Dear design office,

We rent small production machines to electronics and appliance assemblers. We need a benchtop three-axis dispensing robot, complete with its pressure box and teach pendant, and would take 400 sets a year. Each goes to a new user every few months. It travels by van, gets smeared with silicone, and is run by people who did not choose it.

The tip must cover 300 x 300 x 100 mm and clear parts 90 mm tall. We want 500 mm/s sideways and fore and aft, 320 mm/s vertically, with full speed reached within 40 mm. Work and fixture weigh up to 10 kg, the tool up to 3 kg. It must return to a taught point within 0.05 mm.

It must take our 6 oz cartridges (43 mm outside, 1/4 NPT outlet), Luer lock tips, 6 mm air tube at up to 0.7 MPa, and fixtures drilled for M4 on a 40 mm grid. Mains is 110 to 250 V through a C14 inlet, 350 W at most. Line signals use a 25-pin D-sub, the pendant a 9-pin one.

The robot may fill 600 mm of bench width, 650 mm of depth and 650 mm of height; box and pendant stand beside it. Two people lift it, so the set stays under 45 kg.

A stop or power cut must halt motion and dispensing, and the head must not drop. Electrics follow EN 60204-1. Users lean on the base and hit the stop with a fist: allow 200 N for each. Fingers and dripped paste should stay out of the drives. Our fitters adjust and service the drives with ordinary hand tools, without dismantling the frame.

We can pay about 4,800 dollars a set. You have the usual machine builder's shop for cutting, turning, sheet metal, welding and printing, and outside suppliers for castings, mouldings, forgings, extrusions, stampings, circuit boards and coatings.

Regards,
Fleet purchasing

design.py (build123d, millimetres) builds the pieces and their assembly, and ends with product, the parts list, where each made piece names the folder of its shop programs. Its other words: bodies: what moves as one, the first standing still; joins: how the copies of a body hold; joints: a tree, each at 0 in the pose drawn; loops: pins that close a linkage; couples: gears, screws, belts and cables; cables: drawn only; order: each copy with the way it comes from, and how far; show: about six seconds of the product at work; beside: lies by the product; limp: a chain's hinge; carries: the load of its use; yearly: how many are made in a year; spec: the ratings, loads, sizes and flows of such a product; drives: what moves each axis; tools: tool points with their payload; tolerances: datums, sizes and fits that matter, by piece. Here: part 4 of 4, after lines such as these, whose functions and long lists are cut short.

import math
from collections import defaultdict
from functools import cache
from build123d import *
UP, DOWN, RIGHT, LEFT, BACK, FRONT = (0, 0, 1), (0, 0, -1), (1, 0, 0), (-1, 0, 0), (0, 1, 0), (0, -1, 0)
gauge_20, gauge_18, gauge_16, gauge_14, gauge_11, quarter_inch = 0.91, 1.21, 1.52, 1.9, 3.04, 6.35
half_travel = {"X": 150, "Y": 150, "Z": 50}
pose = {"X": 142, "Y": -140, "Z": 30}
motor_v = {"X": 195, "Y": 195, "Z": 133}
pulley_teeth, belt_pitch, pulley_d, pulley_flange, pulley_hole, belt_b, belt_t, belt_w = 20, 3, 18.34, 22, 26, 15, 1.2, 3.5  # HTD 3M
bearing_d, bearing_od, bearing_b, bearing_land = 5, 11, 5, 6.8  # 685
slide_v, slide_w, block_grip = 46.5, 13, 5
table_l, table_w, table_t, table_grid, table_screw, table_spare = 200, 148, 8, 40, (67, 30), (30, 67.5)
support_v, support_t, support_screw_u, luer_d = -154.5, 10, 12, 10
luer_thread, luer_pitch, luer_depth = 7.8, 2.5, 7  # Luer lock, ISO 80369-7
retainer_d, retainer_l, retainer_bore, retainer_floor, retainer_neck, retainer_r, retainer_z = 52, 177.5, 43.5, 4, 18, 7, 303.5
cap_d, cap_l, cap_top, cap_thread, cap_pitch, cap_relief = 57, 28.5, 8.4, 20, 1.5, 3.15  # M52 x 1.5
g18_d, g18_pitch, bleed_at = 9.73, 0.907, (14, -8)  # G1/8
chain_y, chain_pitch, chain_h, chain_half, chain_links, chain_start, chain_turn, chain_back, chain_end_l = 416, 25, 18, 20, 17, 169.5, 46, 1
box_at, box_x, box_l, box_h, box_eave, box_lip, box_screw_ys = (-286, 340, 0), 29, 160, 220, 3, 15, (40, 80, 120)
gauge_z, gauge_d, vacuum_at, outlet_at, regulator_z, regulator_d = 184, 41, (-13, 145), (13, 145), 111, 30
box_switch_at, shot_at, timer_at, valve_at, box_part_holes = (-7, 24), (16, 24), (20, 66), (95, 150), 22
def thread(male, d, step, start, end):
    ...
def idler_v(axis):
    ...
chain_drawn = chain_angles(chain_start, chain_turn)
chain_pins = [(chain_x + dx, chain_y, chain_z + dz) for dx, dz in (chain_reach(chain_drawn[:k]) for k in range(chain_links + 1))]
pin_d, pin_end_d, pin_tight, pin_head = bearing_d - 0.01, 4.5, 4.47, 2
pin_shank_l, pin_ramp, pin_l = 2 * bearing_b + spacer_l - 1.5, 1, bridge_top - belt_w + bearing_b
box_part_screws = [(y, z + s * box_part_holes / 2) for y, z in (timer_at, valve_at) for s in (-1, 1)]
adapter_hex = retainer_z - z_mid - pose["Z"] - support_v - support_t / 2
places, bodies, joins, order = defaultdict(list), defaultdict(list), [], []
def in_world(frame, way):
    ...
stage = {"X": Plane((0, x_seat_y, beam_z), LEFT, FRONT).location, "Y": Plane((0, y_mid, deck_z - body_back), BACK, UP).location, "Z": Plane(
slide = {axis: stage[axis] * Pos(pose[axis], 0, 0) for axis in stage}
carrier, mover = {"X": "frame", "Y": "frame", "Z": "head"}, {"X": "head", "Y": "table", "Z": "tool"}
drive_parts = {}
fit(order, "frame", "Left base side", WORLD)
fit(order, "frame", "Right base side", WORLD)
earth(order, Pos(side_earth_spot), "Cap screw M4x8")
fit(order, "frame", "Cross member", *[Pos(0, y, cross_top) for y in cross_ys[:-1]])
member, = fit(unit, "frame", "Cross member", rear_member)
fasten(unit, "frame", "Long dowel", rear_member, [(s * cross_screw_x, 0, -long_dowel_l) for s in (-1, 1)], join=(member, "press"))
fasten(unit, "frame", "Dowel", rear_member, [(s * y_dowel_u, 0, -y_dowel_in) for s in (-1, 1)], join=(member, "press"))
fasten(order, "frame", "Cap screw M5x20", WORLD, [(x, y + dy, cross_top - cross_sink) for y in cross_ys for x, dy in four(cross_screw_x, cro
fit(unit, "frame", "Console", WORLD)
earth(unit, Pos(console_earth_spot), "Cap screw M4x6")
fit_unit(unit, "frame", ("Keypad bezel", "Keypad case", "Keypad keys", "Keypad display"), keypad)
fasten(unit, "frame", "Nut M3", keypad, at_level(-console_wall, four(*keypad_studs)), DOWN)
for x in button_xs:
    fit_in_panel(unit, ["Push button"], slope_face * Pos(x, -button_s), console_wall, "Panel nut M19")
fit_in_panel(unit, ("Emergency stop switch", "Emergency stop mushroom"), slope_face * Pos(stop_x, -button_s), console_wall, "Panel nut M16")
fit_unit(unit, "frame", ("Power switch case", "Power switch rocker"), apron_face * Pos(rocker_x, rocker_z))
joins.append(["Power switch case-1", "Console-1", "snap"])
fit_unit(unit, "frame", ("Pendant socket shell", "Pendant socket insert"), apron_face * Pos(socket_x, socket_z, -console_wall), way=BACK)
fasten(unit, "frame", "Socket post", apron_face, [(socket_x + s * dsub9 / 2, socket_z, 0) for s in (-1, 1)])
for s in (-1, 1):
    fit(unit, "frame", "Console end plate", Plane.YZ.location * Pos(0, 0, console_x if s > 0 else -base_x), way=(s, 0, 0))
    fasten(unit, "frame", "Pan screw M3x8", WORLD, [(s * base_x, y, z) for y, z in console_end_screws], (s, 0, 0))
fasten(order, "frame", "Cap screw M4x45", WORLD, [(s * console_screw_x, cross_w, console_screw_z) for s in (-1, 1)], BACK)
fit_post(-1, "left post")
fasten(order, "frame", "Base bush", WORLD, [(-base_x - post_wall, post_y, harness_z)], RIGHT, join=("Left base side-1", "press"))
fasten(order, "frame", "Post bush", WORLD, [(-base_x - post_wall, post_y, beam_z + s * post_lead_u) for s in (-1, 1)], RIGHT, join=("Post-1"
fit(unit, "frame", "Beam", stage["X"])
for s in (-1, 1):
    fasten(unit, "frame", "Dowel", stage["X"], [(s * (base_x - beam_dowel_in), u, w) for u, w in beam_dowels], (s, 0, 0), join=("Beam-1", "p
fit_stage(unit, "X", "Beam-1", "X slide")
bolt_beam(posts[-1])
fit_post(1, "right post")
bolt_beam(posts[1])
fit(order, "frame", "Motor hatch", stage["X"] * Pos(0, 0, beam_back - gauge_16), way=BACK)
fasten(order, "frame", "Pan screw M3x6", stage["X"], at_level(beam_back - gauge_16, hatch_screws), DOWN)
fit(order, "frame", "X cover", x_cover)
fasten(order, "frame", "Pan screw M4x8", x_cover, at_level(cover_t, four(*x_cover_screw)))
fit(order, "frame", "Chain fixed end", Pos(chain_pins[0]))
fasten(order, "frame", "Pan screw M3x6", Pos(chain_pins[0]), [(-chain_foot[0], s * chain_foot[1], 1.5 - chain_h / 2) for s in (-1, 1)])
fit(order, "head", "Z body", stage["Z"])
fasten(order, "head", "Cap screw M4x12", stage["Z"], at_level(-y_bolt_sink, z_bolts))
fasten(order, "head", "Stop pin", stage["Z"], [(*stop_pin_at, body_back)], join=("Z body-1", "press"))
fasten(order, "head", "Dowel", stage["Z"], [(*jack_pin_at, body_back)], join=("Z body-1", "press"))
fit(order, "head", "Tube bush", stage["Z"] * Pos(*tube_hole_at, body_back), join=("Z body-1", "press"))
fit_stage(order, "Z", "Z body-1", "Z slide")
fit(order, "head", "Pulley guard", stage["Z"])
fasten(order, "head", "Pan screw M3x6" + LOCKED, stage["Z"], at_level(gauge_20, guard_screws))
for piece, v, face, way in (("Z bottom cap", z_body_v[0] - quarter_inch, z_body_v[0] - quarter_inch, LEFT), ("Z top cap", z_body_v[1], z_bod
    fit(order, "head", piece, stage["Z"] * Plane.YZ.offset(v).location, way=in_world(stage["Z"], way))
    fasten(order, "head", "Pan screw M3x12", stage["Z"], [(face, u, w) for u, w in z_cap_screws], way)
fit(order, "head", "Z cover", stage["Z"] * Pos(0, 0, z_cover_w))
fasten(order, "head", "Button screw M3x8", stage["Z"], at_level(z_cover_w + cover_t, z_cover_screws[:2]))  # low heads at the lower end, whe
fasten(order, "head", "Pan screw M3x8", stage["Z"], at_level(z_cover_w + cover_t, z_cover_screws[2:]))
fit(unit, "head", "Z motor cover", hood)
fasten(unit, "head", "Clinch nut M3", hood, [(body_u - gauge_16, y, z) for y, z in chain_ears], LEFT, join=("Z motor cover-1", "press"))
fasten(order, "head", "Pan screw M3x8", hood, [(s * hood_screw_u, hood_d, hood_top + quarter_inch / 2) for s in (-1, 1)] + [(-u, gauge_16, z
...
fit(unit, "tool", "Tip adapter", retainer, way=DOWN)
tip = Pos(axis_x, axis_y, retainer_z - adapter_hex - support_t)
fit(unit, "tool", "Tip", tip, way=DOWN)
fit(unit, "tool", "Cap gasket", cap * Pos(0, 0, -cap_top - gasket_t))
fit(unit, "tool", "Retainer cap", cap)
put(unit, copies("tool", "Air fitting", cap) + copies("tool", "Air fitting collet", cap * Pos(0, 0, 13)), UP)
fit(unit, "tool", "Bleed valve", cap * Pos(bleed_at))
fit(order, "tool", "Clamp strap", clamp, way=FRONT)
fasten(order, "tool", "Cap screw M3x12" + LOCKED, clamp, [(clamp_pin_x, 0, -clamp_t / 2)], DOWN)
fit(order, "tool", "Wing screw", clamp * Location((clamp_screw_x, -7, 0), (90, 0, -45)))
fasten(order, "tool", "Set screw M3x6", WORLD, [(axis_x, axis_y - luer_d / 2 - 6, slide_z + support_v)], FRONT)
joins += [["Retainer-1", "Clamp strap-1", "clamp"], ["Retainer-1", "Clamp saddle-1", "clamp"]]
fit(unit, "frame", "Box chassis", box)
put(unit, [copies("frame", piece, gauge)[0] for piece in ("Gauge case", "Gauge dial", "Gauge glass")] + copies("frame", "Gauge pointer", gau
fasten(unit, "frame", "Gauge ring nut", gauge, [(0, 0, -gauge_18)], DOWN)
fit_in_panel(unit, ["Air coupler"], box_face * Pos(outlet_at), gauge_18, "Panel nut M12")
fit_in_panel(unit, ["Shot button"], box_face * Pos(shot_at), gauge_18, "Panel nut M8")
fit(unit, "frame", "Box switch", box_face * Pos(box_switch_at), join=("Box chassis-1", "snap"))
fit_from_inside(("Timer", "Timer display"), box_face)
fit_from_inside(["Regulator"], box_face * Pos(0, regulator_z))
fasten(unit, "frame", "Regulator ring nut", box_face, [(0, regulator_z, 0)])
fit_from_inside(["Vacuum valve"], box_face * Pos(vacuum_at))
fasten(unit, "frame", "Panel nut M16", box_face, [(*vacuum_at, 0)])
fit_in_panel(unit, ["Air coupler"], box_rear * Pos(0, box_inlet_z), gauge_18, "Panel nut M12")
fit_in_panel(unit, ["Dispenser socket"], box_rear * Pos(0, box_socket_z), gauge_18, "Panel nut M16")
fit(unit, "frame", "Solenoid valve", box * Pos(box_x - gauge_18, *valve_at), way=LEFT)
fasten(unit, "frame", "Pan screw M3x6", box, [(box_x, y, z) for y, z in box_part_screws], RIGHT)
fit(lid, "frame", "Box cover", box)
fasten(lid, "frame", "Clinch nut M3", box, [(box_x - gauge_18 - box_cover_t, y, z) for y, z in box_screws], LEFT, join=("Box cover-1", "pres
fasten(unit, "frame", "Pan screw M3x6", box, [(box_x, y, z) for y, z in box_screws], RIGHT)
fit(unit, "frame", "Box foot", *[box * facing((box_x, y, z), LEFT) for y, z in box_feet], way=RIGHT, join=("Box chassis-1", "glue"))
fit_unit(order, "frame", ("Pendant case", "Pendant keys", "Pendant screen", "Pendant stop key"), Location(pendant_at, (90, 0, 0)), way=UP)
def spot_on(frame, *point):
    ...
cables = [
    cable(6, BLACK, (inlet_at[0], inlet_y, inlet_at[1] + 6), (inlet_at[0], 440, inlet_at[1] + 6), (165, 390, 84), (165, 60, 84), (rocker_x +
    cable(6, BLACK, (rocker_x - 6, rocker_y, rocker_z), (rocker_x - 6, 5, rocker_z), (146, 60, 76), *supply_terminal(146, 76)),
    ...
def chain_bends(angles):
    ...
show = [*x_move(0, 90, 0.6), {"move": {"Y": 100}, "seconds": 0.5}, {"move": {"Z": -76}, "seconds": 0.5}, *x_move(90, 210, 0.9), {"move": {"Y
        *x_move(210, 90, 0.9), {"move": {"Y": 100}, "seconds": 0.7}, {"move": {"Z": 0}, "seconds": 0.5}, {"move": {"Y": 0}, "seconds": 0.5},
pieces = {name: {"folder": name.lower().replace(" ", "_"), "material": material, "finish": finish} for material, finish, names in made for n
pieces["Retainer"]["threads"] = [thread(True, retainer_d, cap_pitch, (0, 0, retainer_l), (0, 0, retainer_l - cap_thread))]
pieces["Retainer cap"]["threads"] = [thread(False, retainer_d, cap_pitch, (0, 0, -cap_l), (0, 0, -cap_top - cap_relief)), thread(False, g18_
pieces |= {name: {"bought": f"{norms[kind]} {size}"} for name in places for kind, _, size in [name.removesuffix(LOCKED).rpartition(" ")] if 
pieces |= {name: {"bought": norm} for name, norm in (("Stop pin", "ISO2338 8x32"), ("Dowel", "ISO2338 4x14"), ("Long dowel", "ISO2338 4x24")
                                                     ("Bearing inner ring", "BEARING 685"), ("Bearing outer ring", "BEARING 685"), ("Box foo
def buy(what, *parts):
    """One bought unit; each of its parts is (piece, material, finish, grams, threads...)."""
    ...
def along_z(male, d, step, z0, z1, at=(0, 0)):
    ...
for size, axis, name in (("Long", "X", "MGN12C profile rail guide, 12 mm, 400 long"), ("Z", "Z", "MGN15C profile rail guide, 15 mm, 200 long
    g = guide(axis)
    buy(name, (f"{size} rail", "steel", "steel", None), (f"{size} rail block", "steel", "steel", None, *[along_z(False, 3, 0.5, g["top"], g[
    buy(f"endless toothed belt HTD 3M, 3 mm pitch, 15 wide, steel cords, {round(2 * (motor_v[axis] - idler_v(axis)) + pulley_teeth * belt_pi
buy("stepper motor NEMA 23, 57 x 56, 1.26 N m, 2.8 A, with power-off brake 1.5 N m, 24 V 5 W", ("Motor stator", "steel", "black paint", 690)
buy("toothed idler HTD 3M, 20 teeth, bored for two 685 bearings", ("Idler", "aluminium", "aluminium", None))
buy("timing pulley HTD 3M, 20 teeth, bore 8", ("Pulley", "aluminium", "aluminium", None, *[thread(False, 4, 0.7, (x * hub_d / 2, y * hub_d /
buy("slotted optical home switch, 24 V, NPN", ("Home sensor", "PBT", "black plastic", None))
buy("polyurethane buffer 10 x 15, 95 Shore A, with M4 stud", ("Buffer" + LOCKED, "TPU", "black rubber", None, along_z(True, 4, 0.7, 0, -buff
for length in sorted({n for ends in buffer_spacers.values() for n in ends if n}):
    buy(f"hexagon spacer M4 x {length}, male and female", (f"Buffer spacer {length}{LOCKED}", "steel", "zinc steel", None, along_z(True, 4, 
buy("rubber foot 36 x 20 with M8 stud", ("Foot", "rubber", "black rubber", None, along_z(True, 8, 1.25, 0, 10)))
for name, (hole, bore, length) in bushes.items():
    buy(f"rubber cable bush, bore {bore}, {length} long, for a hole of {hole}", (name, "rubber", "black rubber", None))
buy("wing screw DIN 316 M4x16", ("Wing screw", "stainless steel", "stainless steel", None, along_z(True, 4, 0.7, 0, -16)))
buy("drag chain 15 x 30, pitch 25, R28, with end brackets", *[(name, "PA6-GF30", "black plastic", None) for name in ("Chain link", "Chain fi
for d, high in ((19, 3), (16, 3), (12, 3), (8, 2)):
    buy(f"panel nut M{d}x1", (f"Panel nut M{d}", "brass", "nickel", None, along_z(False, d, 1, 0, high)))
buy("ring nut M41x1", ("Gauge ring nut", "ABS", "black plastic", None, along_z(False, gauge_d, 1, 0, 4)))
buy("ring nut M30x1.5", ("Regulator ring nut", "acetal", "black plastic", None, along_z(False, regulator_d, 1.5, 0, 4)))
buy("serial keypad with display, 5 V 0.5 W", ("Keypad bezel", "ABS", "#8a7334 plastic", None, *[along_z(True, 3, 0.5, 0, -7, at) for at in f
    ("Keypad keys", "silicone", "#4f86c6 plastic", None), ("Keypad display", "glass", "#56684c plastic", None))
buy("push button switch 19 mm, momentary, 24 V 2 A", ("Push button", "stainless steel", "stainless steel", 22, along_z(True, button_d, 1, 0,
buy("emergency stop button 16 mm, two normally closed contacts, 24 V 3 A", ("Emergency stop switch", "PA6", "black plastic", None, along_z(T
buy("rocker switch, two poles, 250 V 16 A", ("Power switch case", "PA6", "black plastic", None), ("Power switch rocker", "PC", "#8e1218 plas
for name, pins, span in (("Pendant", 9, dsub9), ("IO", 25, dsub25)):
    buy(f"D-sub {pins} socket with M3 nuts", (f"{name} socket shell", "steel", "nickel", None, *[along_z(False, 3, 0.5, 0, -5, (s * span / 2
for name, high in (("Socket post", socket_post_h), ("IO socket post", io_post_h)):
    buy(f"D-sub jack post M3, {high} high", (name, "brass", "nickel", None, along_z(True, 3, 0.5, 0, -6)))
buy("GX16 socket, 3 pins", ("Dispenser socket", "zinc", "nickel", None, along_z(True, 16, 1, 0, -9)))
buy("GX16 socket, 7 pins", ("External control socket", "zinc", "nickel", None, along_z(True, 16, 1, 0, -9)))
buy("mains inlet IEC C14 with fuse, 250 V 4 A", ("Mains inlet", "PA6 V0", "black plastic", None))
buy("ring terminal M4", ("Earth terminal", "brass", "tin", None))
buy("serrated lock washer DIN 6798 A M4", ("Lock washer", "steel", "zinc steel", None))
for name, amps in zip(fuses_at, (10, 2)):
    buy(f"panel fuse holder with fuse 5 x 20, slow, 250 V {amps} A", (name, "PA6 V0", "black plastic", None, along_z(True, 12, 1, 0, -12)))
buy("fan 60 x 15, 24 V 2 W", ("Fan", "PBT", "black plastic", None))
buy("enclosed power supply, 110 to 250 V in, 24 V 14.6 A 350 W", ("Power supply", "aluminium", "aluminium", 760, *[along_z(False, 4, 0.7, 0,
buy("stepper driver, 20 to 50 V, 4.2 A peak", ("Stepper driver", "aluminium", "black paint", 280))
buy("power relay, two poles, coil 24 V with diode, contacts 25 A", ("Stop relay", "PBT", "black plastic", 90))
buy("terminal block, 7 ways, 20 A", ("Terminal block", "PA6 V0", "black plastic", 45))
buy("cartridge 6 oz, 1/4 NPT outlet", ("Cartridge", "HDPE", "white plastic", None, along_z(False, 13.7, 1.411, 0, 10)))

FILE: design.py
buy("wiper piston for a 6 oz cartridge", ("Piston", "LDPE", "white plastic", None))
buy("tip adapter, 1/4 NPT to Luer lock", ("Tip adapter", "PP", "white plastic", None, along_z(True, 13.7, 1.411, 0, 9),
    along_z(False, luer_thread, luer_pitch, -adapter_hex - support_t, luer_depth - adapter_hex - support_t)))
buy("tapered dispensing tip, Luer lock", ("Tip", "HDPE", "#24488c plastic", None, along_z(True, luer_thread, luer_pitch, 0, luer_depth)))
buy("push-in fitting G1/8 for 6 mm tube", ("Air fitting", "brass", "nickel", None, along_z(True, g18_d, g18_pitch, 0, -7)), ("Air fitting collet", "acetal", "black plastic", None))
buy("bleed valve M5", ("Bleed valve", "brass", "nickel", None, along_z(True, 5, 0.8, 0, -5)))
buy("panel pressure gauge 40 mm, 0 to 1 MPa", ("Gauge case", "steel", "chrome", 60, along_z(True, gauge_d, 1, 0, -18)), ("Gauge dial", "aluminium", "#c8c8cc paint", None), ("Gauge pointer", "aluminium", "black paint", None), ("Gauge glass", "acrylic", "clear", None))
buy("air regulator, 0.05 to 0.7 MPa", ("Regulator", "aluminium", "black plastic", 160, along_z(True, regulator_d, 1.5, -gauge_18, 7)))
buy("suck-back venturi with needle valve", ("Vacuum valve", "aluminium", "black plastic", None, along_z(True, 16, 1, -gauge_18, 4)))
buy("bulkhead coupler for 6 mm tube", ("Air coupler", "brass", "nickel", None, along_z(True, 12, 1, 0, -16)))
buy("dispensing timer with display and thumbwheels, 24 V 1 W", ("Timer", "ABS", "#16222a plastic", 70, *[thread(False, 3, 0.5, (box_x - gauge_18, z, -y), (box_x - gauge_18 - 7, z, -y)) for y, z in box_part_screws[:2]]), ("Timer display", "PC", "#77777c plastic", None))
buy("square latching switch, 24 V 1 A", ("Box switch", "PC", "#c8402e plastic", None))
buy("push button switch 8 mm, momentary, 24 V 0.5 A", ("Shot button", "brass", "nickel", None, along_z(True, 8, 1, 0, -14)))
buy("3/2 solenoid valve with diode, 24 V 3 W, 0.8 MPa", ("Solenoid valve", "aluminium", "aluminium", 90, *[thread(False, 3, 0.5, (0, 0, z), (-7, 0, z)) for z in (-box_part_holes / 2, box_part_holes / 2)]))
buy("teach pendant, 5 inch, RS-232, 5 V 2 W", ("Pendant case", "ABS", "#232427 plastic", 480), ("Pendant keys", "silicone", "#dfe3e8 plastic", None), ("Pendant screen", "glass", "#4a4d4e plastic", None), ("Pendant stop key", "silicone", "#c83c48 plastic", None))

turn_per_mm = 360 / (pulley_teeth * belt_pitch)
ways = {"X": RIGHT, "Y": BACK, "Z": UP}
sense = {"X": -1, "Y": 1, "Z": 1}  # the joint's way along the stage's v
product = {
    "name": "Benchtop three-axis dispensing robot",
    "yearly": 400,
    "pieces": pieces,
    "bodies": dict(bodies),
    "joins": joins,
    "joints": [
        *[{"name": a, "type": "slide", "on": carrier[a], "moves": mover[a], "at": spot_on(slide[a], 0, 0, slide_w), "axis": ways[a],
           "range": sorted(sense[a] * (s * half_travel[a] - pose[a]) for s in (-1, 1))} for a in "XYZ"],
        *[{"name": f"{a} {wheel}", "type": "hinge", "on": carrier[a], "moves": f"{a} {wheel}", "at": spot_on(stage[a], v, 0, belt_w), "axis": in_world(stage[a], UP)}
          for a in "XYZ" for wheel, v in (("rotor", motor_v[a]), ("idler", idler_v(a)))],
        *[{"name": f"link {k + 1}", "type": "hinge", "on": f"link {k}" if k else "frame", "moves": f"link {k + 1}", "at": chain_pins[k], "axis": FRONT, "range": [-bend, 53 - bend], "limp": True}
          for k, bend in enumerate(chain_bends(chain_drawn))],
    ],
    "loops": [{"between": [f"link {chain_links}", "head"], "at": chain_pins[-1], "axis": FRONT}],
    "couples": [
        *[{"follows": f"{a} rotor", "drive": a, "ratio": -sense[a] * turn_per_mm, "between": [d["pulley"], d["jaw"]], "belt": d["belt"]} for a, d in drive_parts.items()],
        *[{"follows": f"{a} idler", "drive": f"{a} rotor", "between": [d["idler"], d["pulley"]], "belt": d["belt"]} for a, d in drive_parts.items()],
    ],
    # Rated: the pull-out torque of such a motor at that speed on 24 V (about 0.62 and 0.76 N m), over the pulley's pitch radius of 9.55; peak: that at a crawl
    "drives": [{"joint": a, "by": [drive_parts[a]["stator"], drive_parts[a]["rotor"]], "rated": rated, "peak": 110, "speed": speed, "brake": True} for a, rated, speed in (("X", 65, 500), ("Y", 65, 500), ("Z", 80, 320))],
    "tools": [{"on": "Tip-1", "at": spot_on(tip, 0, 0, -28), "payload_kg": 3}, {"on": "Table-1", "at": spot_on(table, 0, 0, table_t), "payload_kg": 10}],
    "carries": [{"on": ["Table-1"], "newtons": 100}],
    "beside": ["Pendant case-1", "Box cover-1"],
    "tolerances": {"Idler pin": {"features": [{"at": [pin_d / 2, 0, bearing_b], "size": "h6"}, {"at": [pin_end_d / 2, 0, pin_l - 3], "size": "js6"}]}},
    "cables": cables,
    "order": order,
    "show": show,
    "spec": {"grams": 38300,
             "volts": 230, "watts": 350, "loads": [{"in": "Retainer-1", "bar": 7}],
             "flows": [{"of": "air", "bar": 7, "in": spot_on(cap, 0, 0, 10), "out": spot_on(cap, 0, 0, -cap_top - 8), "bore": 3},
                       {"of": "silicone paste", "bar": 7, "in": spot_on(retainer, 0, 0, retainer_l / 2), "out": spot_on(tip, 0, 0, -5)}]},
}
